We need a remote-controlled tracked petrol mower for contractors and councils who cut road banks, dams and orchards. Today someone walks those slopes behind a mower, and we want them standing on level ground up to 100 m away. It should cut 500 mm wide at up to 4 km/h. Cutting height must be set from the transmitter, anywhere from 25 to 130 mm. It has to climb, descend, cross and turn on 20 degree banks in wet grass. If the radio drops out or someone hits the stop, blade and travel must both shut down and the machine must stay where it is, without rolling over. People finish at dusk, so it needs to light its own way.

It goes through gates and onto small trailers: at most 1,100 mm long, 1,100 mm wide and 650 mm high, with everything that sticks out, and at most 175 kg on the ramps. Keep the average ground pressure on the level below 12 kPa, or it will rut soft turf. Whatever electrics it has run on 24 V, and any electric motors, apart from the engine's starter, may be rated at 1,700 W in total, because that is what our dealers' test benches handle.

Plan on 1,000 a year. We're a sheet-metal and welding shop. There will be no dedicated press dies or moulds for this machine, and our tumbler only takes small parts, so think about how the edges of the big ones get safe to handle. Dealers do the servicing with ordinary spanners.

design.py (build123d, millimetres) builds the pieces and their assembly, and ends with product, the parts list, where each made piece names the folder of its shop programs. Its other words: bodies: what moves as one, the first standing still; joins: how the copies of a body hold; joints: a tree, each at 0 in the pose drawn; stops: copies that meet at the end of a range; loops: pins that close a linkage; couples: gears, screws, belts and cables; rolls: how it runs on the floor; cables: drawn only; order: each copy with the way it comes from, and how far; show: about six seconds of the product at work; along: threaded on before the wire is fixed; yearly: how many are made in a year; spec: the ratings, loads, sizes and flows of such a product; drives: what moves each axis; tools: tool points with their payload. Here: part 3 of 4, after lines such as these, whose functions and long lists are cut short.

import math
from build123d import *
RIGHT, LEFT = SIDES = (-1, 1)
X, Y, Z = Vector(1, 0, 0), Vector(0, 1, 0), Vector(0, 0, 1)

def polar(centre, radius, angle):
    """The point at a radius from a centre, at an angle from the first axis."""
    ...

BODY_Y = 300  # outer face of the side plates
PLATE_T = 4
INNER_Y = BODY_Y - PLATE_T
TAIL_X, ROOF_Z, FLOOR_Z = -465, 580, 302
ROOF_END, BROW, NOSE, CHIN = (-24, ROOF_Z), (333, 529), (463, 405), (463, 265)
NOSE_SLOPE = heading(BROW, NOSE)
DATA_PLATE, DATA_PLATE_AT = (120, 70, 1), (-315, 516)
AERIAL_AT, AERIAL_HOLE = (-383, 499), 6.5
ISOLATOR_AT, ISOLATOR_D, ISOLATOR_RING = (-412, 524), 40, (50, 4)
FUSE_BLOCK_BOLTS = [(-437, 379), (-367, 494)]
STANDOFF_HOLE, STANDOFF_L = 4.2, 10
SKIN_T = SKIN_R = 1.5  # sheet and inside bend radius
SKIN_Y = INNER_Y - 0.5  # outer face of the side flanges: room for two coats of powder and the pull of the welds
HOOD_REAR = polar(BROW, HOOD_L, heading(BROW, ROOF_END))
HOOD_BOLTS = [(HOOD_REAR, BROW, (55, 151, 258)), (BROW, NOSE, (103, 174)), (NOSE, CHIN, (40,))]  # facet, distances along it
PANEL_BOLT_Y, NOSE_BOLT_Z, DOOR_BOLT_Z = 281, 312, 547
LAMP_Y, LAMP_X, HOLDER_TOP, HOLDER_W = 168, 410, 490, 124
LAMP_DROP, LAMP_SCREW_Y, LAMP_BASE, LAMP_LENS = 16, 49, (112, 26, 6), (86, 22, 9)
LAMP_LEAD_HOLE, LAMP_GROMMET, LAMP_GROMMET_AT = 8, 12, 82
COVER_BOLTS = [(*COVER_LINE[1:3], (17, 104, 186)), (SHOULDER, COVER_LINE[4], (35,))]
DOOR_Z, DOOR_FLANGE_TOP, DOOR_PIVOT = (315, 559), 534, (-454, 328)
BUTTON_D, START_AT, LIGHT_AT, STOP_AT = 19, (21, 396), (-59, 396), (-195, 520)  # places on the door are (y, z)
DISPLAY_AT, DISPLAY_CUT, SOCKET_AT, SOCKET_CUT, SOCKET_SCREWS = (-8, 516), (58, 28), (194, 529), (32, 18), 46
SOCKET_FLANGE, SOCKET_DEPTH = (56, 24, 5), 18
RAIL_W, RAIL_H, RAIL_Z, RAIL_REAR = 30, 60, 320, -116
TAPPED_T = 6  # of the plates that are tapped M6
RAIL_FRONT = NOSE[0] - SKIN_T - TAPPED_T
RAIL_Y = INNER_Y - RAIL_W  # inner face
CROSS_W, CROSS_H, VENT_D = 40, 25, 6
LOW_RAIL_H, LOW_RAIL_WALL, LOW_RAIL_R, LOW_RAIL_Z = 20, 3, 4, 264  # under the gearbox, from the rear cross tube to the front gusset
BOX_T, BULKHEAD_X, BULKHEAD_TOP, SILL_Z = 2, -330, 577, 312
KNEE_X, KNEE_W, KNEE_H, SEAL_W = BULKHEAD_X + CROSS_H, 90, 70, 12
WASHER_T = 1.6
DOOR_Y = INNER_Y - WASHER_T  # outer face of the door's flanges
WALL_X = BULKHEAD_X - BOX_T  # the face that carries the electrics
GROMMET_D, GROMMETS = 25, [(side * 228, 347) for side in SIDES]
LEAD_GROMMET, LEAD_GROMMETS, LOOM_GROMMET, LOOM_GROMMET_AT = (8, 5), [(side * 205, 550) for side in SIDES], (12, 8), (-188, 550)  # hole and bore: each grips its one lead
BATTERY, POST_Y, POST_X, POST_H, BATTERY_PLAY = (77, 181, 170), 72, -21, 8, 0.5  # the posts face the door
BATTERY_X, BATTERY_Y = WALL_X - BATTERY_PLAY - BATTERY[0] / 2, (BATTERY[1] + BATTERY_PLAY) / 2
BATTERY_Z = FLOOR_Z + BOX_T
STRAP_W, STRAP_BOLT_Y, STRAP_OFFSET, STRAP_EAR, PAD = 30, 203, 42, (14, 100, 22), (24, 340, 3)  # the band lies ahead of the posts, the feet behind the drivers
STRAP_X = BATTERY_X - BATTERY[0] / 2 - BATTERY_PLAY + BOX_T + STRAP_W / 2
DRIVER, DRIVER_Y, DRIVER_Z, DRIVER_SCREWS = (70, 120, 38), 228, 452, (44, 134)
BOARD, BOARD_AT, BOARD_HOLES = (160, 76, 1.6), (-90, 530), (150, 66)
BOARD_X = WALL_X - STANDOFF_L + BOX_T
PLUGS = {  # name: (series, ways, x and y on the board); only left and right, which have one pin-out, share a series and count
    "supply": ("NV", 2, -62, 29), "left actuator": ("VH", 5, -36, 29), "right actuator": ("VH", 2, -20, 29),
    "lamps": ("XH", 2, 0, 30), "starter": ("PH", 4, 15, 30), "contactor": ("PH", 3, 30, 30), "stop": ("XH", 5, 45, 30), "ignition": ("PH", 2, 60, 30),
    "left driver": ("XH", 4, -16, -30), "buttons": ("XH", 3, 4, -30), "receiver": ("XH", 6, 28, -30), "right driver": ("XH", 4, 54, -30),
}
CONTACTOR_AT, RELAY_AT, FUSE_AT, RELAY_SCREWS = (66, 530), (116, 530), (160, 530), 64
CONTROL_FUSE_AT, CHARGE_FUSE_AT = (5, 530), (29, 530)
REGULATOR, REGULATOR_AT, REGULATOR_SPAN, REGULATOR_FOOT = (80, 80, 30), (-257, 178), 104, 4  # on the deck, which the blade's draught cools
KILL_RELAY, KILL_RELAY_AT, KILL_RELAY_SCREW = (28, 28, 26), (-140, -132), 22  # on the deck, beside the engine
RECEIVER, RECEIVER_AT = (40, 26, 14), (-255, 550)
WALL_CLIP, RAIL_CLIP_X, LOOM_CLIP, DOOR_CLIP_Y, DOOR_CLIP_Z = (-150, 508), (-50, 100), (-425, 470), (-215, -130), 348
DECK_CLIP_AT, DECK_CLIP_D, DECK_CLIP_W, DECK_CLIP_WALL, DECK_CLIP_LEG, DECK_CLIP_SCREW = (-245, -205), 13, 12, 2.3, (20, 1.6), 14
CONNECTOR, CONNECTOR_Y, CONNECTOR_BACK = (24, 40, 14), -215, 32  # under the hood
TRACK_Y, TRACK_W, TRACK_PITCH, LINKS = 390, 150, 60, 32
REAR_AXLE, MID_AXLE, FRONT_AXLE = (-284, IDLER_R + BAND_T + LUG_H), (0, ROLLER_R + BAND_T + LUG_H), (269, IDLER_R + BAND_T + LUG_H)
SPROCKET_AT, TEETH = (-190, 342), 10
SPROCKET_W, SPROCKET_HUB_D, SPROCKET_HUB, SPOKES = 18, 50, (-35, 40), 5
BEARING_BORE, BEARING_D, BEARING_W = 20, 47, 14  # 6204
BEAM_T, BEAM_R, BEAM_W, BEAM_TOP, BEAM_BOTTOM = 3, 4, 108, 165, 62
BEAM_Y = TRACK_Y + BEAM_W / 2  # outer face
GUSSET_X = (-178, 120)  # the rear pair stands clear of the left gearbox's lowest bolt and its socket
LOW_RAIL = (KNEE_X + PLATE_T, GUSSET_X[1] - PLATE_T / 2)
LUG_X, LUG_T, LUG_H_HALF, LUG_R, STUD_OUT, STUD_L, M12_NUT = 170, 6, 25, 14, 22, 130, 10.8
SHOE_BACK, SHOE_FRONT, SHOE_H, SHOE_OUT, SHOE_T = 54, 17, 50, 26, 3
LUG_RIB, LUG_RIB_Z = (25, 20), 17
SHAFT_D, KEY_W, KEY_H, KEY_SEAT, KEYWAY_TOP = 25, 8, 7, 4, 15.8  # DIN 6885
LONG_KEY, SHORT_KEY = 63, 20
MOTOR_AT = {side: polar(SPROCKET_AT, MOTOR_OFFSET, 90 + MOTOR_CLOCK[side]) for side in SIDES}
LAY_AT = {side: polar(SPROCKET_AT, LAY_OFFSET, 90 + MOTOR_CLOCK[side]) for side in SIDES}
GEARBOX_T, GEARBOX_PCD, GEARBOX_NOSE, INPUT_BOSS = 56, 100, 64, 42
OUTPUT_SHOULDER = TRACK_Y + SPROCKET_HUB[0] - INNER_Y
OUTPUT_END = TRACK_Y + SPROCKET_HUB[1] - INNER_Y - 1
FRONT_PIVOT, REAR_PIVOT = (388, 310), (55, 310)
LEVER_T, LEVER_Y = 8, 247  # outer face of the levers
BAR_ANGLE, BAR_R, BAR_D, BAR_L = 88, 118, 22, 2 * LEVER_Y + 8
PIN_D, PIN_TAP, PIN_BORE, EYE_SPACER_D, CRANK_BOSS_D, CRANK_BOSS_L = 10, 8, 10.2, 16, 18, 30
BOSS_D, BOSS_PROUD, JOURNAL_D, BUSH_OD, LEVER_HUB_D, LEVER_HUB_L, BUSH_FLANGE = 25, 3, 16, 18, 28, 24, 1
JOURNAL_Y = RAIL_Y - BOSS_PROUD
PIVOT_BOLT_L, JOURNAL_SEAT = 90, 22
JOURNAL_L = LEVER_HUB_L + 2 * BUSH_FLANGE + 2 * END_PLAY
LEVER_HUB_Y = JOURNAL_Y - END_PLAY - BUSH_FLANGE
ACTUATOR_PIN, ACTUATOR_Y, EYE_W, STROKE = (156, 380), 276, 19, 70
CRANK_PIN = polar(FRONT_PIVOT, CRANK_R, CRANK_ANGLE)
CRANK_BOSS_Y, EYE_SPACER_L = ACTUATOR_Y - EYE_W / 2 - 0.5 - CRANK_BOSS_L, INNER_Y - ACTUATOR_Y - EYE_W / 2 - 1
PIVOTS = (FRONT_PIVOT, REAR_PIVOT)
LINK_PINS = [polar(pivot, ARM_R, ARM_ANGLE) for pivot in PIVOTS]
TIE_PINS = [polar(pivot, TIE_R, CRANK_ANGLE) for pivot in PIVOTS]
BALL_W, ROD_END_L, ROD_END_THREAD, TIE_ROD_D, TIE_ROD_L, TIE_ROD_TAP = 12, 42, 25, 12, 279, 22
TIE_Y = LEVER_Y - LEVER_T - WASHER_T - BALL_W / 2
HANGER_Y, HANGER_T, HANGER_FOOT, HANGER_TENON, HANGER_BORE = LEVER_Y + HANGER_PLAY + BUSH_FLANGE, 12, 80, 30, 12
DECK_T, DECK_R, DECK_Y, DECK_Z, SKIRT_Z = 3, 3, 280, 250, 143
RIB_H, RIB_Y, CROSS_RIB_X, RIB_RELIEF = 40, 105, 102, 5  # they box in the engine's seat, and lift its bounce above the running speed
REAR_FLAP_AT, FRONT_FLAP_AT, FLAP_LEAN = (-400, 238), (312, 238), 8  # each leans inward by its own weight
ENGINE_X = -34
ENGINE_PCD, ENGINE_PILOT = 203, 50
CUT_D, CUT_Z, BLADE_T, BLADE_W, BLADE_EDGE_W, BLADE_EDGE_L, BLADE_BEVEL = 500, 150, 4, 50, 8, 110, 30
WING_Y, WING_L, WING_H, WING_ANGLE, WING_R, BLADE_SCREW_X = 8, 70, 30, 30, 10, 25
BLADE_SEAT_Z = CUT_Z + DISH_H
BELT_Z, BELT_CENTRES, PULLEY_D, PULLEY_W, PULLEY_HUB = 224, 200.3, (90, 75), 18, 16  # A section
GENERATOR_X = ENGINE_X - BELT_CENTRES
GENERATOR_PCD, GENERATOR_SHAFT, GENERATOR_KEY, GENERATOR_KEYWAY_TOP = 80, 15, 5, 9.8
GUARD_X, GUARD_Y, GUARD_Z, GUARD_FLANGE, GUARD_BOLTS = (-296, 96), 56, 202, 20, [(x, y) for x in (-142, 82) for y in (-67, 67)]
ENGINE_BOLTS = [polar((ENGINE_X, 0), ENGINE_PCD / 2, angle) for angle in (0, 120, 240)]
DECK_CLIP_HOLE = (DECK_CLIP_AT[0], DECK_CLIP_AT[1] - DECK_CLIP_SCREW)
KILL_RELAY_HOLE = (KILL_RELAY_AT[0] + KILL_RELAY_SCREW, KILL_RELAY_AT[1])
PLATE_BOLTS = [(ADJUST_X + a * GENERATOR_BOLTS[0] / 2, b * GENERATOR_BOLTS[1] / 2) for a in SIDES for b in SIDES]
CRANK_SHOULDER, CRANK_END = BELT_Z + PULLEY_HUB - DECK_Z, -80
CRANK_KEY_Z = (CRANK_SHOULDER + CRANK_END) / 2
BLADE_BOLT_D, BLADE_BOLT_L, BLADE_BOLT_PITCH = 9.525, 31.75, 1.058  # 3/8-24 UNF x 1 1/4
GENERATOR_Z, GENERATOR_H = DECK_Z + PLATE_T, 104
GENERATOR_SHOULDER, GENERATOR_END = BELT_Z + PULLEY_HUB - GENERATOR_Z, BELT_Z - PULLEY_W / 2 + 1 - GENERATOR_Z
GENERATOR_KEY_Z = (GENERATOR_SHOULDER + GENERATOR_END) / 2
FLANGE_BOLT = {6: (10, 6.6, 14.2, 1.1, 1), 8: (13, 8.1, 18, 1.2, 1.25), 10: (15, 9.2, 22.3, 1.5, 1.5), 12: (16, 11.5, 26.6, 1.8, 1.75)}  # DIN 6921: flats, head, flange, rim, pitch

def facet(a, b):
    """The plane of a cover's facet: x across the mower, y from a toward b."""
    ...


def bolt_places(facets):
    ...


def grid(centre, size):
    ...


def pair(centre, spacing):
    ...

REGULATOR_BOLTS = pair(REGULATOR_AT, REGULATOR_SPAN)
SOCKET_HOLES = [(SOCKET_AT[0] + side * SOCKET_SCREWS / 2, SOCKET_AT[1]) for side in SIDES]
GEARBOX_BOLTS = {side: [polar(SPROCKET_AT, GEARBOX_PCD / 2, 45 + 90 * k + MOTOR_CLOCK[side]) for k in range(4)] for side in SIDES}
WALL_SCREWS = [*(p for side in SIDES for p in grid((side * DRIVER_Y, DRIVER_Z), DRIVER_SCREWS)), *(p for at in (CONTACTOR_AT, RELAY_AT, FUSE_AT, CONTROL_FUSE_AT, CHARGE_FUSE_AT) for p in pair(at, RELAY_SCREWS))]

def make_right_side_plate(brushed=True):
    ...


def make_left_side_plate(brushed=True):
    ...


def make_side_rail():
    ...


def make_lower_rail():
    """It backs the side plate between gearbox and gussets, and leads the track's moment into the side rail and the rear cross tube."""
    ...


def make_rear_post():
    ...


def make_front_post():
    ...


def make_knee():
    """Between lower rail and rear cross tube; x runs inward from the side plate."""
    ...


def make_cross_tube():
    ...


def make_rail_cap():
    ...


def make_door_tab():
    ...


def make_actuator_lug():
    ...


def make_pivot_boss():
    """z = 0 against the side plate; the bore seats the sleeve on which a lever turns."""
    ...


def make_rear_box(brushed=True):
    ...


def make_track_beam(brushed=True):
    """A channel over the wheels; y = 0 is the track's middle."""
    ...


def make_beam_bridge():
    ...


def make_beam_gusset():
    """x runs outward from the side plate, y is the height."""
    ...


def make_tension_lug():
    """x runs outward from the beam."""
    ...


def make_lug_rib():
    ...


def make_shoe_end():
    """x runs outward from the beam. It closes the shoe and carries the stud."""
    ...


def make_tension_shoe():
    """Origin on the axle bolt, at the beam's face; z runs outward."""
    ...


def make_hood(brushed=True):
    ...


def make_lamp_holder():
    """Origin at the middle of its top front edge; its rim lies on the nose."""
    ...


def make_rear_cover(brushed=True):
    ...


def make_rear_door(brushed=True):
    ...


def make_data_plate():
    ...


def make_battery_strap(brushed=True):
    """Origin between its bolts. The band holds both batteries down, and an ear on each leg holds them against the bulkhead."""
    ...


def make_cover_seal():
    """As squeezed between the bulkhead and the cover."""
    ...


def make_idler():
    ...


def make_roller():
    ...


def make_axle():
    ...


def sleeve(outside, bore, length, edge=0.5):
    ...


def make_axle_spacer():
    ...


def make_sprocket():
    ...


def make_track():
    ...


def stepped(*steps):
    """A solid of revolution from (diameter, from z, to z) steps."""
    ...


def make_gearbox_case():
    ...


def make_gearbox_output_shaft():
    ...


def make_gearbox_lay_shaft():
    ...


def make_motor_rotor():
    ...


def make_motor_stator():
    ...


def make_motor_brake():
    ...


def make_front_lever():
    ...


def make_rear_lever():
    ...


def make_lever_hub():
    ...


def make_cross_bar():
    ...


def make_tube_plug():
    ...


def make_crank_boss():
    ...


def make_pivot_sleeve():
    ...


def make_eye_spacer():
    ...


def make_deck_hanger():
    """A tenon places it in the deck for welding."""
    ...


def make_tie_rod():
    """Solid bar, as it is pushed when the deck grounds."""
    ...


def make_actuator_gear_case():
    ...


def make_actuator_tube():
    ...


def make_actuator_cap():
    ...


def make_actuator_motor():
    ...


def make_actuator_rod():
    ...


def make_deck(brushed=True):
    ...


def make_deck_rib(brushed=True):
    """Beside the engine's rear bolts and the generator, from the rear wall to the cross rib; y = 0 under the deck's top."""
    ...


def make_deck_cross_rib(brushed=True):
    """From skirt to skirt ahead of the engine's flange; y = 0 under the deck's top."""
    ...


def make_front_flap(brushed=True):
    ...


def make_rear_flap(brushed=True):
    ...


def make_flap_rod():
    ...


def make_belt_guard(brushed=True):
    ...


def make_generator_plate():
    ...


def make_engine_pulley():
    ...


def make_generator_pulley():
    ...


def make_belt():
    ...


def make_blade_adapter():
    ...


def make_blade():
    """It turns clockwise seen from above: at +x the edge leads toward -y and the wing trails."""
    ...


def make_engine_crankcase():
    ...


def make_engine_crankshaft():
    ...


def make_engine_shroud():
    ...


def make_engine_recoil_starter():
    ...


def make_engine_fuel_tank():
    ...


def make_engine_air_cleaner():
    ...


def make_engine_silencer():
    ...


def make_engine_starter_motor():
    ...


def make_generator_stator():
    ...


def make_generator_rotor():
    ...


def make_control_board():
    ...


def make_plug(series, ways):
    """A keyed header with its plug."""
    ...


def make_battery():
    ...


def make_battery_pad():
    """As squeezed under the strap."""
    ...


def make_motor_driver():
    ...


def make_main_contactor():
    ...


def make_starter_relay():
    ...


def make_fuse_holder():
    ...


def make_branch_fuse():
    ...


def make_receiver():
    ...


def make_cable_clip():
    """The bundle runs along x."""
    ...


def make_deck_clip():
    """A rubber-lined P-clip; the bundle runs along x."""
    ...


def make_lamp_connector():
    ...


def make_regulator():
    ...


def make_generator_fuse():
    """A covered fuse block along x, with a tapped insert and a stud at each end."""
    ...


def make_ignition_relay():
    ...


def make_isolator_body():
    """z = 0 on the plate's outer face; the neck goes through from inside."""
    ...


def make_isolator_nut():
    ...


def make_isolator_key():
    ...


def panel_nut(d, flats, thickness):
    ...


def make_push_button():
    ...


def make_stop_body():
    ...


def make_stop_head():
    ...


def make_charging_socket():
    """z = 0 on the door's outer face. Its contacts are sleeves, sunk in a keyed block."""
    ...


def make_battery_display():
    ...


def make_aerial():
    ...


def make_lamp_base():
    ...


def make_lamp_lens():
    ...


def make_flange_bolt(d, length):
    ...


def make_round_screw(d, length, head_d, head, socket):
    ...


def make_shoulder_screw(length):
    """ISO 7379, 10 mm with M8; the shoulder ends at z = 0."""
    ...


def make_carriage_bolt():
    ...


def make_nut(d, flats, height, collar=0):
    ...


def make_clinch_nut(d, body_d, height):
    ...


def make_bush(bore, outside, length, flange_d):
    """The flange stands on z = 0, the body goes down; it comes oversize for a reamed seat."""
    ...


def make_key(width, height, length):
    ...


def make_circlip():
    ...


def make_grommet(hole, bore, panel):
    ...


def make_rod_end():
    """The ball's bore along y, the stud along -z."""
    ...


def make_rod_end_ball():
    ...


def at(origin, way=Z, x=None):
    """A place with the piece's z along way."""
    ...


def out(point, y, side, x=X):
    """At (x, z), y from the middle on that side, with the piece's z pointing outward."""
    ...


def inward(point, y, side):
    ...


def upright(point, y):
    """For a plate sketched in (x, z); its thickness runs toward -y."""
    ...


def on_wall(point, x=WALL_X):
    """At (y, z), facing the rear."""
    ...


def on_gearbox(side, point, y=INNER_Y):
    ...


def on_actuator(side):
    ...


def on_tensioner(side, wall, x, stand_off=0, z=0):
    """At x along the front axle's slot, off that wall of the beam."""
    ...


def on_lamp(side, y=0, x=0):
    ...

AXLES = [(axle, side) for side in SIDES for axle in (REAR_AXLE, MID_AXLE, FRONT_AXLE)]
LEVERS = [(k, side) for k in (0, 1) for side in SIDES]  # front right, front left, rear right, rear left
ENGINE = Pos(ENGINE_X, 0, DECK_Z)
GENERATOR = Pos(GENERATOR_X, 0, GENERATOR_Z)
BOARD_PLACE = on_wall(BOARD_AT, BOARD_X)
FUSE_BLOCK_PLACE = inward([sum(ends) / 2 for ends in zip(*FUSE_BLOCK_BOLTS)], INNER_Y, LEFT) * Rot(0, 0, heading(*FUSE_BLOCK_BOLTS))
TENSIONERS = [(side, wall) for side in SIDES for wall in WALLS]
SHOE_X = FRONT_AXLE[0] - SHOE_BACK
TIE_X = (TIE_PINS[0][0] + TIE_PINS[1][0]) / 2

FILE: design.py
LAMP_GROMMET_PLACE = polar(BROW, LAMP_GROMMET_AT, NOSE_SLOPE)
CONNECTOR_PLACE = facet(BROW, HOOD_REAR).location * Pos(CONNECTOR_Y, CONNECTOR_BACK, -SKIN_T) * Rot(0, 180, 0)
NOSE_NORMAL = Vector(-math.sin(math.radians(NOSE_SLOPE)), 0, math.cos(math.radians(NOSE_SLOPE)))

if __name__ == "__main__":
    rail, cross_tube, rail_cap, door_tab, actuator_lug, boss = make_side_rail(), make_cross_tube(), make_rail_cap(), make_door_tab(), make_actuator_lug(), make_pivot_boss()
    beam, bridge, gusset, lug, lug_rib, shoe, shoe_end = make_track_beam(), make_beam_bridge(), make_beam_gusset(), make_tension_lug(), make_lug_rib(), make_tension_shoe(), make_shoe_end()
    idler, roller, axle, spacer, sprocket, track, clip = make_idler(), make_roller(), make_axle(), make_axle_spacer(), make_sprocket(), make_track(), make_circlip()
    case, output, lay, rotor, stator, brake = make_gearbox_case(), make_gearbox_output_shaft(), make_gearbox_lay_shaft(), make_motor_rotor(), make_motor_stator(), make_motor_brake()
    front_lever, rear_lever, hub, hanger, crank_boss, eye_spacer = make_front_lever(), make_rear_lever(), make_lever_hub(), make_deck_hanger(), make_crank_boss(), make_eye_spacer()
    pivot_sleeve, branch_fuse, crank_pin, washer6, lock6 = make_pivot_sleeve(), make_branch_fuse(), make_shoulder_screw(50), sleeve(12, 6.4, WASHER_T, 0), make_nut(6, 10, 5.2, 1.8)
    gear_case, tube, cap, motor, rod = make_actuator_gear_case(), make_actuator_tube(), make_actuator_cap(), make_actuator_motor(), make_actuator_rod()
    holder, lamp, lens, flap_rod, battery, driver, button = make_lamp_holder(), make_lamp_base(), make_lamp_lens(), make_flap_rod(), make_battery(), make_motor_driver(), make_push_button()
    m6x12, m6x16, m6x20, m8x16, m8x35, m10x25, m12x30 = (make_flange_bolt(*size) for size in ((6, 12), (6, 16), (6, 20), (8, 16), (8, 35), (10, 25), (12, 30)))
    m3x6, m4x12, m5x10 = (make_round_screw(*size) for size in ((3, 6, 5.6, 2.4, 2), (4, 12, 8, 3.1, 2.5), (5, 10, 9.5, 3.7, 3)))
    clinch4, clinch5, clinch6, standoff = make_clinch_nut(4, 7.9, 2), make_clinch_nut(5, 8.7, 2), make_clinch_nut(6, 11, 4), sleeve(STANDOFF_HOLE, 3, STANDOFF_L, 0)
    lock8, lock10, thin8, nut12, button_nut = make_nut(8, 13, 6.8, 2.4), make_nut(10, 16, 8.4, 3), make_nut(8, 13, 4), make_nut(12, 18, M12_NUT), panel_nut(BUTTON_D, 22, 3)
    washer8, wide10, wide12 = sleeve(16, 8.4, WASHER_T, 0), sleeve(30, 10.5, 2.5, 0), sleeve(35, 13, 5, 0)
    inner_ring, outer_ring = sleeve(28.6, BEARING_BORE, BEARING_W, 0), sleeve(BEARING_D, 28.7, BEARING_W, 0)
    long_pin, short_pin, pivot_bolt, rod_end, ball = make_shoulder_screw(40), make_shoulder_screw(12), make_carriage_bolt(), make_rod_end(), make_rod_end_ball()
    lever_bush, hanger_bush, long_key = make_bush(JOURNAL_D, BUSH_OD, 12, 24), make_bush(PIN_D, HANGER_BORE, 9, 18), make_key(KEY_W, KEY_H, LONG_KEY)
    stud, tie_rod, tube_plug = stepped((12, -STUD_L, 0)), make_tie_rod(), make_tube_plug()
    lower_rail, rear_post, front_post, knee, deck_rib, lead_grommet = make_lower_rail(), make_rear_post(), make_front_post(), make_knee(), make_deck_rib(), make_grommet(*LEAD_GROMMET, BOX_T)
    grommet, lamp_grommet, cable_clip = make_grommet(GROMMET_D, 19, BOX_T), make_grommet(LAMP_GROMMET, 8, SKIN_T), make_cable_clip()
    plugs = {kind: make_plug(*kind) for kind in {plug[:2] for plug in PLUGS.values()}}

    def plugs_of(*kind):
        return [BOARD_PLACE * Pos(x, y, BOARD[2]) * plugs[kind] for series, ways, x, y in PLUGS.values() if (series, ways) == kind]

    assembly = Compound(children=[
        Pos(0, RIGHT * (BODY_Y - PLATE_T / 2), 0) * make_right_side_plate(),  # Right side plate-1
        Pos(0, LEFT * (BODY_Y - PLATE_T / 2), 0) * make_left_side_plate(),  # Left side plate-1
        *[Pos(0, s * (INNER_Y - RAIL_W / 2), RAIL_Z) * rail for s in SIDES],  # Side rail
        *[at((RAIL_FRONT, s * (INNER_Y - RAIL_W / 2), RAIL_Z), X) * rail_cap for s in SIDES],  # Rail cap
        *[Pos(0, s * (INNER_Y - RAIL_W / 2), LOW_RAIL_Z) * lower_rail for s in SIDES],  # Lower rail
        *[at((RAIL_REAR - PLATE_T, s * (INNER_Y - RAIL_W / 2), LOW_RAIL_Z + LOW_RAIL_H / 2), X) * rear_post for s in SIDES],  # Rear post
        *[at((LOW_RAIL[1], s * (INNER_Y - RAIL_W / 2), LOW_RAIL_Z - LOW_RAIL_H / 2), X) * front_post for s in SIDES],  # Front post
        *[at((KNEE_X + PLATE_T / 2, s * INNER_Y, LOW_RAIL_Z - LOW_RAIL_H / 2), X * -s, Y * -s) * knee for s in SIDES],  # Knee
        at((RAIL_FRONT - CROSS_W / 2, 0, RAIL_Z - RAIL_H / 2 - CROSS_H / 2), Y) * cross_tube,  # Cross tube-1
        at((BULKHEAD_X + CROSS_H / 2, 0, FLOOR_Z + 6), Y, Z) * cross_tube,  # Cross tube-2
        *[inward(PIVOTS[k], INNER_Y, s) * boss for k, s in LEVERS],  # Pivot boss
        *[upright(ACTUATOR_PIN, s * (RAIL_Y - LUG_T / 2) + LUG_T / 2) * actuator_lug for s in SIDES],  # Actuator lug
        *[at((TAIL_X + SKIN_T, s * PANEL_BOLT_Y, DOOR_BOLT_Z), X, Y * s) * door_tab for s in SIDES],  # Door tab
        Pos(0, 0, 0) * make_rear_box(),  # Rear box-1
        *[Pos(0, s * TRACK_Y, 0) * beam for s in SIDES],  # Track beam
        *[at((sum(GUSSET_X) / 2, s * BODY_Y, BEAM_TOP), Z, X * s) * bridge for s in SIDES],  # Beam bridge
        *[at((x, s * BODY_Y, 0), X * s, Y * s) * gusset for s in SIDES for x in GUSSET_X],  # Beam gusset
        *[at(on_tensioner(s, w, LUG_X), X, Y * s * w) * lug for s, w in TENSIONERS],  # Tension lug
        *[at(on_tensioner(s, w, LUG_X - LUG_T / 2, z=LUG_RIB_Z), -Z * s * w, -X) * lug_rib for s, w in TENSIONERS],  # Lug rib
        *[out(a, TRACK_Y, s) * idler for a, s in AXLES if a != MID_AXLE],  # Idler
        *[out(MID_AXLE, TRACK_Y, s) * roller for s in SIDES],  # Roller
        *[out(a, TRACK_Y + shift, s) * outer_ring for a, s in AXLES for shift in (-BEARING_W, 0)],  # Wheel bearing outer ring
        *[out(a, TRACK_Y + shift, s) * inner_ring for a, s in AXLES for shift in (-BEARING_W, 0)],  # Wheel bearing inner ring
        *[out(a, TRACK_Y + BEARING_W, s) * clip for a, s in AXLES],  # Circlip
        *[out(a, TRACK_Y, s) * axle for a, s in AXLES],  # Axle
        *[out(a, TRACK_Y + BEARING_W, s) * spacer for a, s in AXLES],  # Axle spacer
        *[out(a, BEAM_Y + SHOE_T * (a == FRONT_AXLE), s) * m10x25 for a, s in AXLES],  # Outer axle bolt
        *[inward(a, BEAM_Y - BEAM_W - SHOE_T * (a == FRONT_AXLE), s) * m10x25 for a, s in AXLES],  # Inner axle bolt
        *[at(on_tensioner(s, w, FRONT_AXLE[0]), Y * s * w) * shoe for s, w in TENSIONERS],  # Tension shoe
        *[at(on_tensioner(s, w, SHOE_X + LUG_T / 2), X, Y * s * w) * shoe_end for s, w in TENSIONERS],  # Shoe end
        *[at(on_tensioner(s, w, SHOE_X + LUG_T / 2, STUD_OUT), X) * stud for s, w in TENSIONERS],  # Tension stud
        *[at(on_tensioner(s, w, LUG_X + LUG_T / 2, STUD_OUT), X) * nut12 for s, w in TENSIONERS],  # Tension nut
        *[at(on_tensioner(s, w, LUG_X - LUG_T / 2, STUD_OUT), -X) * nut12 for s, w in TENSIONERS],  # Tension lock nut
        *[Pos(0, s * TRACK_Y, 0) * track for s in SIDES],  # Track
        *[on_gearbox(s, SPROCKET_AT) * case for s in SIDES],  # Gearbox case
        *[out(SPROCKET_AT, INNER_Y, s, Z) * output for s in SIDES],  # Gearbox output shaft
        *[on_gearbox(s, LAY_AT[s]) * lay for s in SIDES],  # Gearbox lay shaft
        *[on_gearbox(s, MOTOR_AT[s]) * rotor for s in SIDES],  # Travel motor rotor
        *[on_gearbox(s, MOTOR_AT[s]) * stator for s in SIDES],  # Travel motor stator
        *[on_gearbox(s, MOTOR_AT[s]) * brake for s in SIDES],  # Travel motor brake
        *[out(p, BODY_Y, s) * m8x16 for s in SIDES for p in GEARBOX_BOLTS[s]],  # Gearbox bolt
        *[out(SPROCKET_AT, INNER_Y + (OUTPUT_SHOULDER + OUTPUT_END) / 2, s, Z) * at((SHAFT_D / 2 - KEY_SEAT, 0, 0), X, Z) * long_key for s in SIDES],  # Sprocket key
        *[out(SPROCKET_AT, TRACK_Y, s, Z) * sprocket for s in SIDES],  # Sprocket
        *[out(SPROCKET_AT, TRACK_Y + SPROCKET_HUB[1], s) * wide12 for s in SIDES],  # Sprocket washer
        *[out(SPROCKET_AT, TRACK_Y + SPROCKET_HUB[1] + 5, s) * m12x30 for s in SIDES],  # Sprocket bolt
        *[upright(FRONT_PIVOT, s * (LEVER_Y - LEVER_T / 2)) * front_lever for s in SIDES],  # Front lever
        *[upright(REAR_PIVOT, s * (LEVER_Y - LEVER_T / 2)) * rear_lever for s in SIDES],  # Rear lever

        *[inward(PIVOTS[k], LEVER_HUB_Y, s) * hub for k, s in LEVERS],  # Lever hub
        inward(polar(FRONT_PIVOT, BAR_R, BAR_ANGLE), BAR_L / 2, LEFT) * make_cross_bar(),  # Cross bar-1
        *[out(polar(FRONT_PIVOT, BAR_R, BAR_ANGLE), BAR_L / 2, s) * tube_plug for s in SIDES],  # Cross bar plug
        *[out(PIVOTS[k], LEVER_HUB_Y, s) * lever_bush for k, s in LEVERS],  # Outer lever bush
        *[inward(PIVOTS[k], LEVER_HUB_Y - LEVER_HUB_L, s) * lever_bush for k, s in LEVERS],  # Inner lever bush
        *[inward(PIVOTS[k], JOURNAL_Y + JOURNAL_SEAT, s) * pivot_sleeve for k, s in LEVERS],  # Pivot sleeve
        *[out(PIVOTS[k], BODY_Y, s) * pivot_bolt for k, s in LEVERS],  # Pivot bolt
        *[inward(PIVOTS[k], JOURNAL_Y - JOURNAL_L, s) * wide10 for k, s in LEVERS],  # Pivot washer
        *[inward(PIVOTS[k], JOURNAL_Y - JOURNAL_L - 2.5, s) * lock10 for k, s in LEVERS],  # Pivot nut
        *[at((TIE_PINS[k][0], s * TIE_Y, TIE_PINS[k][1]), X * (1 - 2 * k), Z) * rod_end for k, s in LEVERS],  # Rod end
        *[Pos(TIE_PINS[k][0], s * TIE_Y, TIE_PINS[k][1]) * ball for k, s in LEVERS],  # Rod end ball
        *[at((TIE_X, s * TIE_Y, TIE_PINS[0][1]), X) * tie_rod for s in SIDES],  # Tie rod
        *[at((TIE_X + (1 - 2 * k) * TIE_ROD_L / 2, s * TIE_Y, TIE_PINS[k][1]), X * (1 - 2 * k), Z) * thin8 for k, s in LEVERS],  # Tie rod nut
        *[inward(TIE_PINS[k], TIE_Y - BALL_W / 2, s) * m8x35 for k, s in LEVERS],  # Tie bolt
        *[inward(TIE_PINS[k], LEVER_Y - LEVER_T, s) * washer8 for k, s in LEVERS],  # Tie bolt washer
        *[out(TIE_PINS[k], LEVER_Y, s) * lock8 for k, s in LEVERS],  # Tie bolt nut
        *[on_actuator(s) * gear_case for s in SIDES],  # Actuator gear case
        *[on_actuator(s) * tube for s in SIDES],  # Actuator tube
        *[on_actuator(s) * cap for s in SIDES],  # Actuator cap
        *[on_actuator(s) * motor for s in SIDES],  # Actuator motor
        *[on_actuator(s) * rod for s in SIDES],  # Actuator rod
        *[out(ACTUATOR_PIN, RAIL_Y - LUG_T, s) * long_pin for s in SIDES],  # Eye pin
        *[inward(ACTUATOR_PIN, INNER_Y - 0.5, s) * eye_spacer for s in SIDES],  # Eye spacer
        *[inward(ACTUATOR_PIN, RAIL_Y - LUG_T, s) * washer8 for s in SIDES],  # Eye pin washer
        *[inward(ACTUATOR_PIN, RAIL_Y - LUG_T - WASHER_T, s) * lock8 for s in SIDES],  # Eye pin nut
        *[out(CRANK_PIN, CRANK_BOSS_Y, s) * crank_boss for s in SIDES],  # Crank boss
        *[out(CRANK_PIN, CRANK_BOSS_Y, s) * crank_pin for s in SIDES],  # Crank pin
        *[inward(CRANK_PIN, CRANK_BOSS_Y, s) * washer8 for s in SIDES],  # Crank pin washer
        *[inward(CRANK_PIN, CRANK_BOSS_Y - WASHER_T, s) * lock8 for s in SIDES],  # Crank pin nut
        *[inward(LINK_PINS[k], HANGER_Y, s) * short_pin for k, s in LEVERS],  # Hanger pin
        Pos(0, 0, 0) * make_deck(),  # Deck-1
        *[upright((0, DECK_Z - DECK_T), s * RIB_Y) * deck_rib for s in SIDES],  # Deck rib
        at((CROSS_RIB_X, 0, DECK_Z - DECK_T), X) * make_deck_cross_rib(),  # Deck cross rib-1
        *[upright(LINK_PINS[k], s * (HANGER_Y + HANGER_T / 2) + HANGER_T / 2) * hanger for k, s in LEVERS],  # Deck hanger
        *[out(LINK_PINS[0], LEVER_Y, s) * hanger_bush for s in SIDES],  # Hanger bush
        *[at((x, y, DECK_Z - DECK_T), -Z) * clinch6 for x, y in PLATE_BOLTS],  # Generator plate nut
        *[at((x, y, DECK_Z)) * clinch6 for x, y in GUARD_BOLTS],  # Guard nut
        at((*DECK_CLIP_HOLE, DECK_Z - DECK_T), -Z) * clinch5,  # Deck clip nut-1
        Pos(*DECK_CLIP_AT, DECK_Z) * make_deck_clip(),  # Deck clip-1
        Pos(*DECK_CLIP_HOLE, DECK_Z + DECK_CLIP_LEG[1]) * m5x10,  # Deck clip screw-1
        at((*KILL_RELAY_HOLE, DECK_Z - DECK_T), -Z) * clinch5,  # Relay nut-1
        Pos(*KILL_RELAY_AT, DECK_Z) * make_ignition_relay(),  # Ignition relay-1
        Pos(*KILL_RELAY_HOLE, DECK_Z + DECK_CLIP_LEG[1]) * m5x10,  # Relay screw-1
        *[at((x, y, DECK_Z - DECK_T), -Z) * clinch6 for x, y in REGULATOR_BOLTS],  # Regulator nut
        Pos(*REGULATOR_AT, DECK_Z) * make_regulator(),  # Regulator-1
        *[at((x, y, DECK_Z + REGULATOR_FOOT)) * m6x12 for x, y in REGULATOR_BOLTS],  # Regulator bolt
        Pos(FRONT_FLAP_AT[0], 0, FRONT_FLAP_AT[1]) * Rot(0, FLAP_LEAN, 180) * make_front_flap(),  # Front flap-1
        Pos(REAR_FLAP_AT[0], 0, REAR_FLAP_AT[1]) * Rot(0, -FLAP_LEAN, 0) * make_rear_flap(),  # Rear flap-1
        *[out(p, 0, LEFT) * flap_rod for p in (FRONT_FLAP_AT, REAR_FLAP_AT)],  # Flap rod
        *[out(p, DECK_Y, s) * m6x16 for p in (FRONT_FLAP_AT, REAR_FLAP_AT) for s in SIDES],  # Flap bolt
        ENGINE * make_engine_crankcase(),  # Engine crankcase-1
        ENGINE * make_engine_crankshaft(),  # Engine crankshaft-1
        ENGINE * make_engine_shroud(),  # Engine shroud-1
        ENGINE * make_engine_recoil_starter(),  # Engine recoil starter-1
        ENGINE * make_engine_fuel_tank(),  # Engine fuel tank-1
        ENGINE * make_engine_air_cleaner(),  # Engine air cleaner-1
        ENGINE * make_engine_silencer(),  # Engine silencer-1
        ENGINE * make_engine_starter_motor(),  # Engine starter motor-1
        *[at((x, y, DECK_Z - DECK_T), -Z) * m8x16 for x, y in ENGINE_BOLTS],  # Engine bolt
        ENGINE * at((SHAFT_D / 2 - KEY_SEAT, 0, CRANK_KEY_Z), X, Z) * long_key,  # Crankshaft key-1
        Pos(ENGINE_X, 0, BELT_Z) * make_engine_pulley(),  # Engine pulley-1
        Pos(ENGINE_X, 0, BLADE_SEAT_Z + BLADE_T) * make_blade_adapter(),  # Blade adapter-1
        Pos(ENGINE_X, 0, CUT_Z) * Rot(0, 0, 90) * make_blade(),  # Blade-1
        at((ENGINE_X, 0, BLADE_SEAT_Z), -Z) * wide10,  # Blade washer-1
        at((ENGINE_X, 0, BLADE_SEAT_Z - 2.5), -Z) * make_flange_bolt(BLADE_BOLT_D, BLADE_BOLT_L),  # Blade bolt-1
        *[at((x, y, BLADE_SEAT_Z), -Z) * m6x16 for x, y in pair((ENGINE_X, 0), 2 * BLADE_SCREW_X)],  # Blade drive bolt
        Pos(GENERATOR_X, 0, DECK_Z) * make_generator_plate(),  # Generator plate-1
        GENERATOR * make_generator_stator(),  # Generator stator-1
        GENERATOR * make_generator_rotor(),  # Generator rotor-1
        *[at((*polar((GENERATOR_X, 0), GENERATOR_PCD / 2, 45 + 90 * k), DECK_Z), -Z) * m6x16 for k in range(4)],  # Generator bolt
        *[at((x, y, GENERATOR_Z)) * m6x12 for x, y in PLATE_BOLTS],  # Generator plate bolt
        GENERATOR * at((GENERATOR_SHAFT / 2 - 3, 0, GENERATOR_KEY_Z), X, Z) * make_key(GENERATOR_KEY, GENERATOR_KEY, SHORT_KEY),  # Generator key-1
        Pos(GENERATOR_X, 0, BELT_Z) * make_generator_pulley(),  # Generator pulley-1
        at((GENERATOR_X, 0, BELT_Z - PULLEY_W / 2), -Z) * sleeve(25, 6.4, 3, 0),  # Pulley washer-1
        at((GENERATOR_X, 0, BELT_Z - PULLEY_W / 2 - 3), -Z) * m6x16,  # Pulley bolt-1
        Pos(ENGINE_X, 0, BELT_Z) * make_belt(),  # V-belt-1
        Pos(0, 0, 0) * make_belt_guard(),  # Belt guard-1
        *[at((x, y, DECK_Z - DECK_T - SKIN_T), -Z) * m6x12 for x, y in GUARD_BOLTS],  # Guard bolt
        *[at((BULKHEAD_X, *p), X) * clinch5 for p in WALL_SCREWS],  # Bulkhead nut
        *[on_wall(p, BULKHEAD_X) * standoff for p in grid(BOARD_AT, BOARD_HOLES)],  # Standoff
        *[at((STRAP_X, s * STRAP_BOLT_Y, FLOOR_Z), -Z) * clinch6 for s in SIDES],  # Strap nut
        *[at((BULKHEAD_X, *p), X) * grommet for p in GROMMETS],  # Grommet
        *[at((BULKHEAD_X, *p), X) * lead_grommet for p in LEAD_GROMMETS],  # Lead grommet
        at((BULKHEAD_X, *LOOM_GROMMET_AT), X) * make_grommet(*LOOM_GROMMET, BOX_T),  # Loom grommet-1
        *[on_wall((s * DRIVER_Y, DRIVER_Z)) * driver for s in SIDES],  # Motor driver
        on_wall(CONTACTOR_AT) * make_main_contactor(),  # Main contactor-1
        on_wall(RELAY_AT) * make_starter_relay(),  # Starter relay-1
        on_wall(FUSE_AT) * make_fuse_holder(),  # Main fuse-1
        *[on_wall(p) * branch_fuse for p in (CONTROL_FUSE_AT, CHARGE_FUSE_AT)],  # Branch fuse
        *[on_wall(p, WALL_X - 3) * m5x10 for p in WALL_SCREWS],  # Bulkhead screw
        on_wall(RECEIVER_AT) * make_receiver(),  # Receiver-1
        *[inward(WALL_CLIP, INNER_Y, s) * cable_clip for s in SIDES],  # Wall clip
        *[Pos(x, s * (INNER_Y - RAIL_W / 2), RAIL_Z + RAIL_H / 2) * cable_clip for s in SIDES for x in RAIL_CLIP_X],  # Rail clip
        at((LOOM_CLIP[0], -INNER_Y, LOOM_CLIP[1]), Y, Z) * cable_clip,  # Loom clip-1
        BOARD_PLACE * make_control_board(),  # Control board-1
        *plugs_of("NV", 2),  # Supply plug
        *plugs_of("VH", 2),  # Power plug
        *plugs_of("VH", 5),  # Height plug
        *plugs_of("XH", 2),  # Two-way plug
        *plugs_of("XH", 3),  # Three-way plug
        *plugs_of("XH", 4),  # Four-way plug
        *plugs_of("XH", 5),  # Five-way plug
        *plugs_of("XH", 6),  # Six-way plug
        *plugs_of("PH", 2),  # Ignition plug
        *plugs_of("PH", 3),  # Contactor plug
        *plugs_of("PH", 4),  # Starter plug
        *[on_wall(p, BOARD_X - BOARD[2]) * m3x6 for p in grid(BOARD_AT, BOARD_HOLES)],  # Board screw
        *[Pos(BATTERY_X, s * BATTERY_Y, BATTERY_Z) * battery for s in SIDES],  # Battery
        Pos(STRAP_X, 0, BATTERY_Z) * make_battery_strap(),  # Battery strap-1
        Pos(STRAP_X + STRAP_OFFSET, 0, BATTERY_Z + BATTERY[2]) * make_battery_pad(),  # Battery pad-1
        *[at((STRAP_X, s * STRAP_BOLT_Y, BATTERY_Z + BOX_T)) * m6x12 for s in SIDES],  # Strap bolt
        FUSE_BLOCK_PLACE * make_generator_fuse(),  # Generator fuse-1
        *[out(p, BODY_Y, LEFT) * m6x12 for p in FUSE_BLOCK_BOLTS],  # Fuse block bolt
        out(ISOLATOR_AT, BODY_Y, LEFT) * make_isolator_body(),  # Isolator switch-1
        out(ISOLATOR_AT, BODY_Y, LEFT) * make_isolator_key(),  # Isolator key-1
        out(ISOLATOR_AT, BODY_Y, LEFT) * make_isolator_nut(),  # Isolator nut-1
        out(AERIAL_AT, BODY_Y, RIGHT) * make_aerial(),  # Aerial-1
        inward(AERIAL_AT, INNER_Y, RIGHT) * panel_nut(6, 8, 2),  # Aerial nut-1
        out(DATA_PLATE_AT, BODY_Y, RIGHT) * make_data_plate(),  # Data plate-1
        Pos(0, 0, 0) * make_rear_door(),  # Rear door-1
        *[inward(DOOR_PIVOT, y, s) * washer6 for s in SIDES for y in (INNER_Y, DOOR_Y - SKIN_T)],  # Door washer
        *[inward(DOOR_PIVOT, DOOR_Y - SKIN_T - WASHER_T, s) * lock6 for s in SIDES],  # Door nut
        *[at((TAIL_X + SKIN_T, y, DOOR_CLIP_Z), X) * cable_clip for y in DOOR_CLIP_Y],  # Door clip
        *[out(DOOR_PIVOT, BODY_Y, s) * m6x20 for s in SIDES],  # Hinge bolt
        *[on_wall((s * PANEL_BOLT_Y, DOOR_BOLT_Z), TAIL_X) * m6x12 for s in SIDES],  # Door bolt
        on_wall(START_AT, TAIL_X) * button,  # Start button-1
        on_wall(LIGHT_AT, TAIL_X) * button,  # Light button-1
        on_wall(STOP_AT, TAIL_X) * make_stop_body(),  # Emergency stop button-1
        on_wall(STOP_AT, TAIL_X) * make_stop_head(),  # Emergency stop head-1
        *[at((TAIL_X + SKIN_T, *p), X) * button_nut for p in (START_AT, LIGHT_AT, STOP_AT)],  # Button nut
        on_wall(SOCKET_AT, TAIL_X) * make_charging_socket(),  # Charging socket-1
        *[on_wall(p, TAIL_X) * m3x6 for p in SOCKET_HOLES],  # Socket screw
        on_wall(DISPLAY_AT, TAIL_X) * make_battery_display(),  # Battery display-1
        Pos(0, 0, 0) * make_rear_cover(),  # Rear cover-1
        Pos(BULKHEAD_X - BOX_T / 2, 0, BULKHEAD_TOP) * make_cover_seal(),  # Cover seal-1
        *[inward(p, SKIN_Y - SKIN_T, s) * clinch6 for s in SIDES for p in bolt_places(COVER_BOLTS)],  # Cover nut
        *[out(p, BODY_Y, s) * m6x12 for s in SIDES for p in bolt_places(COVER_BOLTS)],  # Cover bolt
        Pos(0, 0, 0) * make_hood(),  # Hood-1
        *[inward(p, SKIN_Y - SKIN_T, s) * clinch6 for s in SIDES for p in bolt_places(HOOD_BOLTS)],  # Hood nut
        *[out(p, BODY_Y, s) * m6x12 for s in SIDES for p in bolt_places(HOOD_BOLTS)],  # Hood bolt
        *[at((NOSE[0], s * PANEL_BOLT_Y, NOSE_BOLT_Z), X) * m6x12 for s in SIDES],  # Nose bolt
        *[Pos(LAMP_X, s * LAMP_Y, HOLDER_TOP) * holder for s in SIDES],  # Lamp holder
        *[on_lamp(s, way * LAMP_SCREW_Y, -SKIN_T) * Rot(180, 0, 0) * clinch4 for s in SIDES for way in SIDES],  # Lamp nut
        *[at((LAMP_GROMMET_PLACE[0], s * LAMP_Y, LAMP_GROMMET_PLACE[1]), NOSE_NORMAL, Y) * lamp_grommet for s in SIDES],  # Lamp grommet
        CONNECTOR_PLACE * make_lamp_connector(),  # Lamp connector-1
        *[on_lamp(s) * lamp for s in SIDES],  # Lamp base
        *[on_lamp(s) * lens for s in SIDES],  # Lamp lens
        *[on_lamp(s, way * LAMP_SCREW_Y, LAMP_BASE[2]) * m4x12 for s in SIDES for way in SIDES],  # Lamp screw
    ])

# The product
RED, BLACK, YELLOW_ZINC = "#d0141e paint", "black paint", "#c2a04e metal"
S235, DC01, A356, STEEL = "mild steel S235", "steel DC01", "aluminium A356", "steel, class 8.8"
HANDS = {1: "right", 2: "left"}  # copy numbers of what comes in pairs
TRACK_NAME = f"rubber track {TRACK_W} x {TRACK_PITCH} x {LINKS}, endless, steel cord, two rows of steel-cored drive lugs"
GEARMOTOR = "brushless gear motor 24 V 800 W 3000 rpm with Hall sensor encoder, spur gearbox 27:1 and 4 N m spring brake, IP65"
ACTUATOR = "electric linear actuator 24 V 50 W, 1500 N, 12 mm/s, stroke 70, self-locking with end switches and potentiometer, IP65"
PETROL_ENGINE = "vertical-shaft four-stroke petrol motor 224 cc, 4.4 kW at 3200 rpm, 24 V starter, 24 V fuel shut-off solenoid, shaft 25 x 80"
ALTERNATOR = "permanent-magnet generator 28 V 1200 W at 3800 rpm"
ISOLATOR = "battery isolator switch with key, 48 V 200 A, two M8 studs"
STOP_BUTTON = "emergency stop button 19 mm, 26 mm mushroom head, twist release, 1 NC positive opening, 5 A, IP65"
LAMP = "LED work lamp 24 V 6 W, IP67"
ROD_END = "rod end M8, male, right-hand, bore 8, 10 kN"


def made(name, material, finish, *threads):
    return {name: {"folder": name.lower().replace(" ", "_"), "material": material, "finish": finish, **({"threads": list(threads)} if threads else {})}}


def bought(names, what, material=None, finish=None, grams=None, *threads, **more):
    entry = {"bought": what, "material": material, "finish": finish, "grams": grams, "threads": list(threads), **more}
    return {name: {key: value for key, value in entry.items() if value} for name in names.split("; ")}


def thread(d, start, end, male=False, pitch=None, centre=(0, 0)):
    return {"male": male, "d": d, "pitch": pitch or FLANGE_BOLT[d][4], "from": [*centre, start], "to": [*centre, end]}


def flange_bolts(names, d, length, grams):
    return bought(names, f"hex flange bolt M{d} x {length}, class 8.8, yellow zinc plated, DIN 6921, thread lock", STEEL, YELLOW_ZINC, grams, thread(d, 0, -length, True))


def pan_screws(names, d, length, pitch, grams):
    return bought(names, f"pan head screw M{d} x {length}, cross recess, ISO 7045, zinc plated, thread lock", "zinc steel", "zinc steel", grams, thread(d, 0, -length, True, pitch))


def copies(name, *numbers):
    return [f"{piece}-{n}" for piece in name.split("; ") for n in numbers or (1,)]


def upto(name, last, first=1):
    return copies(name, *range(first, last + 1))


def xyz(point, y=0):
    return [point[0], y, point[1]]


def hinge(name, on, moves, point, y=0, **more):
    return {"name": name, "type": "hinge", "on": on, "moves": moves, "at": xyz(point, y), "axis": [0, 1, 0], **more}


def put(names, way=None, travel=40, **more):
    return {"put": names if isinstance(names, list) else [names], **({"from": list(way), "travel": travel} if way else {}), **more}


pieces = {
    **made("Right side plate", S235, RED), **made("Left side plate", S235, RED), **made("Side rail", S235, RED), **made("Cross tube", S235, RED),
    **made("Rail cap", S235, RED, thread(6, 0, TAPPED_T, centre=(0, NOSE_BOLT_Z - RAIL_Z))), **made("Door tab", S235, RED, thread(6, 0, TAPPED_T)),
    **made("Pivot boss", S235, RED), **made("Actuator lug", S235, RED), **made("Rear box", DC01, RED),
    **made("Track beam", S235, RED), **made("Beam bridge", S235, RED), **made("Beam gusset", S235, RED), **made("Tension lug", S235, RED), **made("Tension shoe", S235, RED),
    **made("Idler", A356, "#3a3836 paint"), **made("Roller", A356, "#3a3836 paint"), **made("Sprocket", "ductile iron", BLACK),
    **made("Axle", "steel C45", "zinc steel"), **made("Axle spacer", S235, "zinc steel"),
    **made("Front lever", S235, RED), **made("Rear lever", S235, RED), **made("Lever hub", S235, RED), **made("Cross bar", S235, RED),
    **made("Crank boss", S235, RED), **made("Eye spacer", "acetal (POM)", "black plastic"),
    **made("Deck", S235, RED), **made("Deck hanger", S235, RED, thread(PIN_TAP, 0, HANGER_T)), **made("Front flap", DC01, "#2c2a28 paint"), **made("Rear flap", DC01, "#2c2a28 paint"), **made("Flap rod", S235, "zinc steel"),
    **made("Belt guard", DC01, BLACK), **made("Generator plate", S235, BLACK),
    **made("Engine pulley", "aluminium 6061-T6", "anodised aluminium"), **made("Generator pulley", "aluminium 6061-T6", "anodised aluminium"),
    **made("Blade adapter", "steel C45", "zinc steel"), **made("Blade", "alloy steel 42CrMo4", BLACK),
    **made("Hood", DC01, RED), **made("Lamp holder", DC01, RED), **made("Rear cover", DC01, RED), **made("Rear door", DC01, RED),
    **made("Battery strap", DC01, BLACK), **made("Data plate", "aluminium 5052-H32", "#26282a paint"), **made("Control board", "FR4", "green"),
    **made("Pivot sleeve", "steel C45", "zinc steel"), **made("Shoe end", S235, RED), **made("Lug rib", S235, RED),
    **made("Lower rail", S235, RED), **made("Rear post", S235, RED), **made("Front post", S235, RED), **made("Knee", S235, RED),
    **made("Deck rib", S235, RED), **made("Deck cross rib", S235, RED), **made("Tie rod", S235, "zinc steel"),
    **bought("Track", TRACK_NAME, "rubber", "#2b2c2e rubber", 8200),
    **bought("Wheel bearing outer ring; Wheel bearing inner ring", "sealed ball bearing 6204 2RS, 20 x 47 x 14", "bearing steel", "steel"),
    **bought("Circlip", "bore circlip DIN 472 47 x 1.75, groove 49.5 x 1.85", "spring steel", "blackened spring steel", 6.5, flexible=True),
    **bought("Gearbox case", GEARMOTOR, "aluminium A380", BLACK, 1700, *[thread(8, 0, -14, centre=polar((0, 0), GEARBOX_PCD / 2, 45 + 90 * k)) for k in range(4)]),
    **bought("Gearbox output shaft", GEARMOTOR, "steel", "steel", 1500, thread(12, OUTPUT_END, OUTPUT_END - 32)),
    **bought("Gearbox lay shaft", GEARMOTOR, "steel", "steel", 450),
    **bought("Travel motor rotor", GEARMOTOR, "steel", "steel", 1000),
    **bought("Travel motor stator", GEARMOTOR, "aluminium and copper", "aluminium", 1700),
    **bought("Travel motor brake", GEARMOTOR, "steel", BLACK, 750),
    **bought("Actuator gear case", ACTUATOR, "zinc", "black plastic", 260), **bought("Actuator tube", ACTUATOR, "aluminium", "aluminium", 200),
    **bought("Actuator cap", ACTUATOR, "PA6", "black plastic", 15), **bought("Actuator motor", ACTUATOR, "steel", "zinc steel", 300),
    **bought("Actuator rod", ACTUATOR, "stainless steel", "aluminium", 150),
    **bought("Engine crankcase", PETROL_ENGINE, "aluminium A380", "#77797b metal", 6200, *[thread(8, 0, 16, centre=polar((0, 0), ENGINE_PCD / 2, angle)) for angle in (0, 120, 240)]),
    **bought("Engine crankshaft", PETROL_ENGINE, "steel", "steel", 4200, thread(BLADE_BOLT_D, CRANK_END, CRANK_END + 30, pitch=BLADE_BOLT_PITCH)),
    **bought("Engine shroud", PETROL_ENGINE, "PP", "#1e1f21 plastic", 600), **bought("Engine recoil starter", PETROL_ENGINE, "PA6", "#1e1f21 plastic", 550),
    **bought("Engine fuel tank", PETROL_ENGINE, "HDPE", "black plastic", 400), **bought("Engine air cleaner", PETROL_ENGINE, "PP", "black plastic", 750),
    **bought("Engine silencer", PETROL_ENGINE, "steel", "#48443f paint", 870), **bought("Engine starter motor", PETROL_ENGINE, "steel", BLACK, 1100),
    **bought("Generator stator", ALTERNATOR, "aluminium and copper", BLACK, 2200, *[thread(6, 0, 16, centre=polar((0, 0), GENERATOR_PCD / 2, 45 + 90 * k)) for k in range(4)]),
    **bought("Generator rotor", ALTERNATOR, "steel", "steel", 1100, thread(6, GENERATOR_END, GENERATOR_END + 18)),
    **bought("V-belt", "cogged raw-edge V-belt AX, 13 x 8, inside length 630", "rubber", "black rubber", 69, flexible=True),
    **bought("Battery", "sealed lead-acid battery 12 V 24 Ah, 181 x 77 x 170", "ABS", "black plastic", 6300),
    **bought("Battery pad", "self-adhesive EPDM foam strip 24 x 4.5, cut to 340", "foam", "black rubber", 5, flexible=True),
    **bought("Cover seal", "self-adhesive EPDM foam strip 12 x 2.4, cut to 585", "foam", "black rubber", 3, flexible=True),
    **bought("Cross bar plug", "ribbed end plug for round tube 22 x 2", "LDPE", "black plastic", 2),
    **bought("Motor driver", "brushless motor driver 24 V, 50 A, 100 A peak, with brake output, IP65", "aluminium", "black anodised aluminium", 380),
    **bought("Main contactor", "sealed DC contactor 24 V 200 A, coil 12 W", "steel", "black plastic", 380),
    **bought("Starter relay", "starter solenoid relay 24 V 100 A, coil 24 W", "steel", YELLOW_ZINC, 250),
    **bought("Main fuse", "bolt-down fuse 175 A 32 V in its holder", "PA6", "black plastic", 80),
    **bought("Generator fuse", "strip fuse 60 A 32 V in a covered block with two M6 studs", "PA6", "black plastic", 90, *[thread(6, 0, 9, centre=(side * math.dist(*FUSE_BLOCK_BOLTS) / 2, 0)) for side in SIDES]),
    **bought("Ignition relay", "sealed automotive change-over relay 24 V 20 A with bracket and plug, coil 2 W, IP67", "PA6", "black plastic", 40),
    **bought("Branch fuse", "blade fuse 10 A 32 V in a sealed holder with two M4 studs", "PA6", "black plastic", 22),
    **bought("Receiver", "radio control receiver 2.4 GHz, 6 channels, 5 V, with fail-safe", "ABS", "black plastic", 15),
    **bought("Regulator", "three-phase rectifier and charge regulator 28 V 50 A, potted, IP67", "aluminium", "aluminium", 400),
    **bought("Isolator switch", ISOLATOR, "PA6", "#e0301e plastic", 140, thread(ISOLATOR_D, ISOLATOR_RING[1] + 1, -PLATE_T, True, 1.5)), **bought("Isolator key", ISOLATOR, "PA6", "black plastic", 8),
    **bought("Isolator nut", "slotted ring nut M40 x 1.5", "PA6", "black plastic", 4, thread(ISOLATOR_D, 0, ISOLATOR_RING[1], pitch=1.5)),
    **bought("Aerial", "stub aerial 2.4 GHz with bulkhead thread and lead", "TPU", "black plastic", 9, thread(6, 0, -12, True, 0.75)),
    **bought("Aerial nut", "panel nut M6 x 0.75", "nickel brass", "nickel", 0.4, thread(6, 0, 2, pitch=0.75)),
    **bought("Start button", "panel push button 19 mm, momentary, flush, 5 A", "stainless steel 304", "stainless steel", 25, thread(BUTTON_D, 0, -16, True, 1)),
    **bought("Emergency stop button", STOP_BUTTON, "stainless steel 304", "stainless steel", 30, thread(BUTTON_D, 0, -16, True, 1)), **bought("Emergency stop head", STOP_BUTTON, "aluminium", "#c8141a metal", 10),
    **bought("Light button", "panel push button 19 mm, latching, flush, 5 A", "stainless steel 304", "stainless steel", 25, thread(BUTTON_D, 0, -16, True, 1)),
    **bought("Button nut", "panel nut M19 x 1", "nickel brass", "nickel", 4, thread(BUTTON_D, 0, 3, pitch=1)),
    **bought("Charging socket", "keyed flanged charging socket, 2 touch-proof female contacts, 10 A", "PA6", "black plastic", 18,
             *[thread(3, -SKIN_T, -SKIN_T - SOCKET_FLANGE[2], pitch=0.5, centre=(side * SOCKET_SCREWS / 2, 0)) for side in SIDES]),
    **bought("Battery display", "snap-in battery meter 24 V with LCD", "ABS", "#34362f plastic", 22),
    **bought("Lamp base", LAMP, "aluminium", BLACK, 45), **bought("Lamp lens", LAMP, "PC", "#e4e2dc plastic", 15),
    **bought("Supply plug", "JST NV header and keyed plug, 2 ways, 10 A", "PA6", "white plastic", 3),
    **bought("Power plug", "JST VH header and keyed plug, 2 ways, 10 A", "PA6", "white plastic", 2),
    **bought("Height plug", "JST VH header and keyed plug, 5 ways, 10 A", "PA6", "white plastic", 4),
    **{name: entry for word, ways in (("Two", 2), ("Three", 3), ("Four", 4), ("Five", 5), ("Six", 6)) for name, entry in bought(f"{word}-way plug", f"JST XH header and keyed plug, {ways} ways, 3 A", "PA6", "white plastic", 1).items()},
    **{name: entry for load, ways in (("Ignition", 2), ("Contactor", 3), ("Starter", 4)) for name, entry in bought(f"{load} plug", f"JST PH header and keyed plug, {ways} ways, 2 A", "PA6", "white plastic", 0.5).items()},
    **bought("Grommet", "rubber grommet for a 25 mm hole, 25 x 19, 2 mm panel", "rubber", "black rubber", 3, flexible=True),
    **bought("Lead grommet", "rubber grommet for an 8 mm hole, 8 x 5, 2 mm panel", "rubber", "black rubber", 0.6, flexible=True),
    **bought("Loom grommet", "rubber grommet for a 12 mm hole, 12 x 8, 2 mm panel", "rubber", "black rubber", 1, flexible=True),
    **bought("Lamp grommet", "rubber grommet for a 12 mm hole, 12 x 8, 1.5 mm panel", "rubber", "black rubber", 1, flexible=True),
    **bought("Rod end", ROD_END, "zinc steel", "zinc steel", 22, thread(8, -ROD_END_L, ROD_END_THREAD - ROD_END_L, True)), **bought("Rod end ball", ROD_END, "bearing steel", "chrome", 10),
    **bought("Outer lever bush; Inner lever bush", "flanged plain bush 16 x 18 x 12, flange 24, plastic", "filled pa6 with solid lubricant", "dark grey plastic", 1.2),
    **bought("Hanger bush", "flanged plain bush 10 x 12 x 9, flange 18, plastic", "filled pa6 with solid lubricant", "dark grey plastic", 0.5),
    **bought("Sprocket key; Crankshaft key", "parallel key DIN6885 A 8 x 7 x 63, steel C45", "steel C45", "steel", 27),
    **bought("Generator key", "parallel key DIN6885 A 5 x 5 x 20, steel C45", "steel C45", "bright steel", 3.71),
    **bought("Eye pin", "shoulder screw 10 x 40, M8, ISO 7379, 12.9, zinc flake", "alloy steel 12.9", "zinc steel", 39, thread(8, -2.8, -13, True)),
    **bought("Crank pin", "shoulder screw 10 x 50, M8, ISO 7379, 12.9, zinc flake", "alloy steel 12.9", "zinc steel", 45, thread(8, -2.8, -13, True)),
    **bought("Hanger pin", "shoulder screw 10 x 12, M8, ISO 7379, 12.9, zinc flake, thread lock", "alloy steel 12.9", "zinc steel", 21, thread(8, -2.8, -13, True)),
    **bought("Pivot bolt", "carriage bolt M10 x 90, DIN 603, class 4.6, yellow zinc plated", "zinc steel", "#8a7a48 metal", 56, thread(10, 26 - PIVOT_BOLT_L, -PIVOT_BOLT_L, True)),
    **flange_bolts("Cover bolt; Hood bolt; Door bolt; Guard bolt; Strap bolt; Regulator bolt; Fuse block bolt; Generator plate bolt", 6, 12, 7),
    **bought("Nose bolt", "hex flange bolt M6 x 12, class 8.8, black zinc plated, DIN 6921, thread lock", STEEL, "blackened steel", 7, thread(6, 0, -12, True)),
    **flange_bolts("Flap bolt; Generator bolt; Pulley bolt", 6, 16, 8),
    **flange_bolts("Gearbox bolt; Engine bolt", 8, 16, 15), **flange_bolts("Tie bolt", 8, 35, 23),
    **bought("Blade drive bolt", "hex flange bolt M6 x 16, class 4.8, zinc plated, DIN 6921, thread lock", "zinc steel", "zinc steel", 8, thread(6, 0, -16, True)),
    **flange_bolts("Outer axle bolt; Inner axle bolt", 10, 25, 30),
    **bought("Sprocket bolt", "hex flange bolt M12 x 30, class 8.8, black zinc plated, DIN 6921, thread lock", STEEL, "blackened steel", 50, thread(12, 0, -30, True)),
    **bought("Blade bolt", "hex flange bolt 3/8-24 UNF x 1 1/4, grade 8, thread lock", "alloy steel", YELLOW_ZINC, 31, thread(BLADE_BOLT_D, 0, -BLADE_BOLT_L, True, BLADE_BOLT_PITCH)),
    **bought("Pivot washer; Blade washer", "large washer ISO7093 M10, 30 x 2.5, zinc steel", "zinc steel", "zinc steel", 12),
    **bought("Sprocket washer", "hardened thick washer DIN 6340 M12, 35 x 5, black zinc plated", "steel C45", "blackened steel", 33),
    **bought("Pulley washer", "thick washer M6, 25 x 3, zinc steel", "zinc steel", "zinc steel", 11),
    **bought("Tension stud", f"ROD M12x{STUD_L}", finish="#6b5f3c metal"), **bought("Tension nut; Tension lock nut", "ISO4032 M12"),
    **bought("Pivot nut", "ISO7040 M10"), **bought("Tie bolt nut; Eye pin nut; Crank pin nut", "ISO7040 M8"), **bought("Tie rod nut", "ISO4035 M8"),
    **bought("Eye pin washer; Crank pin washer; Tie bolt washer", "ISO7089 M8"), **bought("Door washer", "NYLON M6"), **bought("Door nut", "ISO7040 M6"), **flange_bolts("Hinge bolt", 6, 20, 9),

    **bought("Wall clip; Rail clip; Loom clip; Door clip", "self-adhesive cable clip for a 15 mm bundle", "PA6", "black plastic", 2),
    **bought("Deck clip", "rubber-lined steel loop clamp for a 13 mm bundle and an M5 screw", "zinc steel", "zinc steel", 7.5),
    **bought("Lamp connector", "sealed and keyed connector, 2 poles with two outlets, 10 A, IP67", "PA6", "black plastic", 14),
    **bought("Generator plate nut; Guard nut; Regulator nut; Strap nut; Cover nut; Hood nut", "CLINCH M6"), **bought("Bulkhead nut; Deck clip nut; Relay nut", "CLINCH M5"), **bought("Lamp nut", "CLINCH M4"),
    **bought("Standoff", f"STANDOFF M3x{STANDOFF_L}"),
    **pan_screws("Bulkhead screw; Deck clip screw; Relay screw", 5, 10, 0.8, 3), **pan_screws("Board screw; Socket screw", 3, 6, 0.5, 0.7), **pan_screws("Lamp screw", 4, 12, 0.7, 2),
}

GEARMOTOR_PARTS = "Gearbox case; Gearbox output shaft; Gearbox lay shaft; Travel motor rotor; Travel motor stator; Travel motor brake"
ACTUATOR_PARTS = "Actuator gear case; Actuator tube; Actuator cap; Actuator motor"
ENGINE_PARTS = "Engine crankcase; Engine shroud; Engine recoil starter; Engine fuel tank; Engine air cleaner; Engine silencer; Engine starter motor"
PLUG_COPIES = upto("Four-way plug", 2) + copies("Supply plug; Power plug; Height plug; Two-way plug; Three-way plug; Five-way plug; Six-way plug; Ignition plug; Contactor plug; Starter plug")
GROMMET_COPIES = upto("Grommet; Lead grommet", 2) + ["Loom grommet-1"]
TENSION_PITCH = FLANGE_BOLT[12][4]
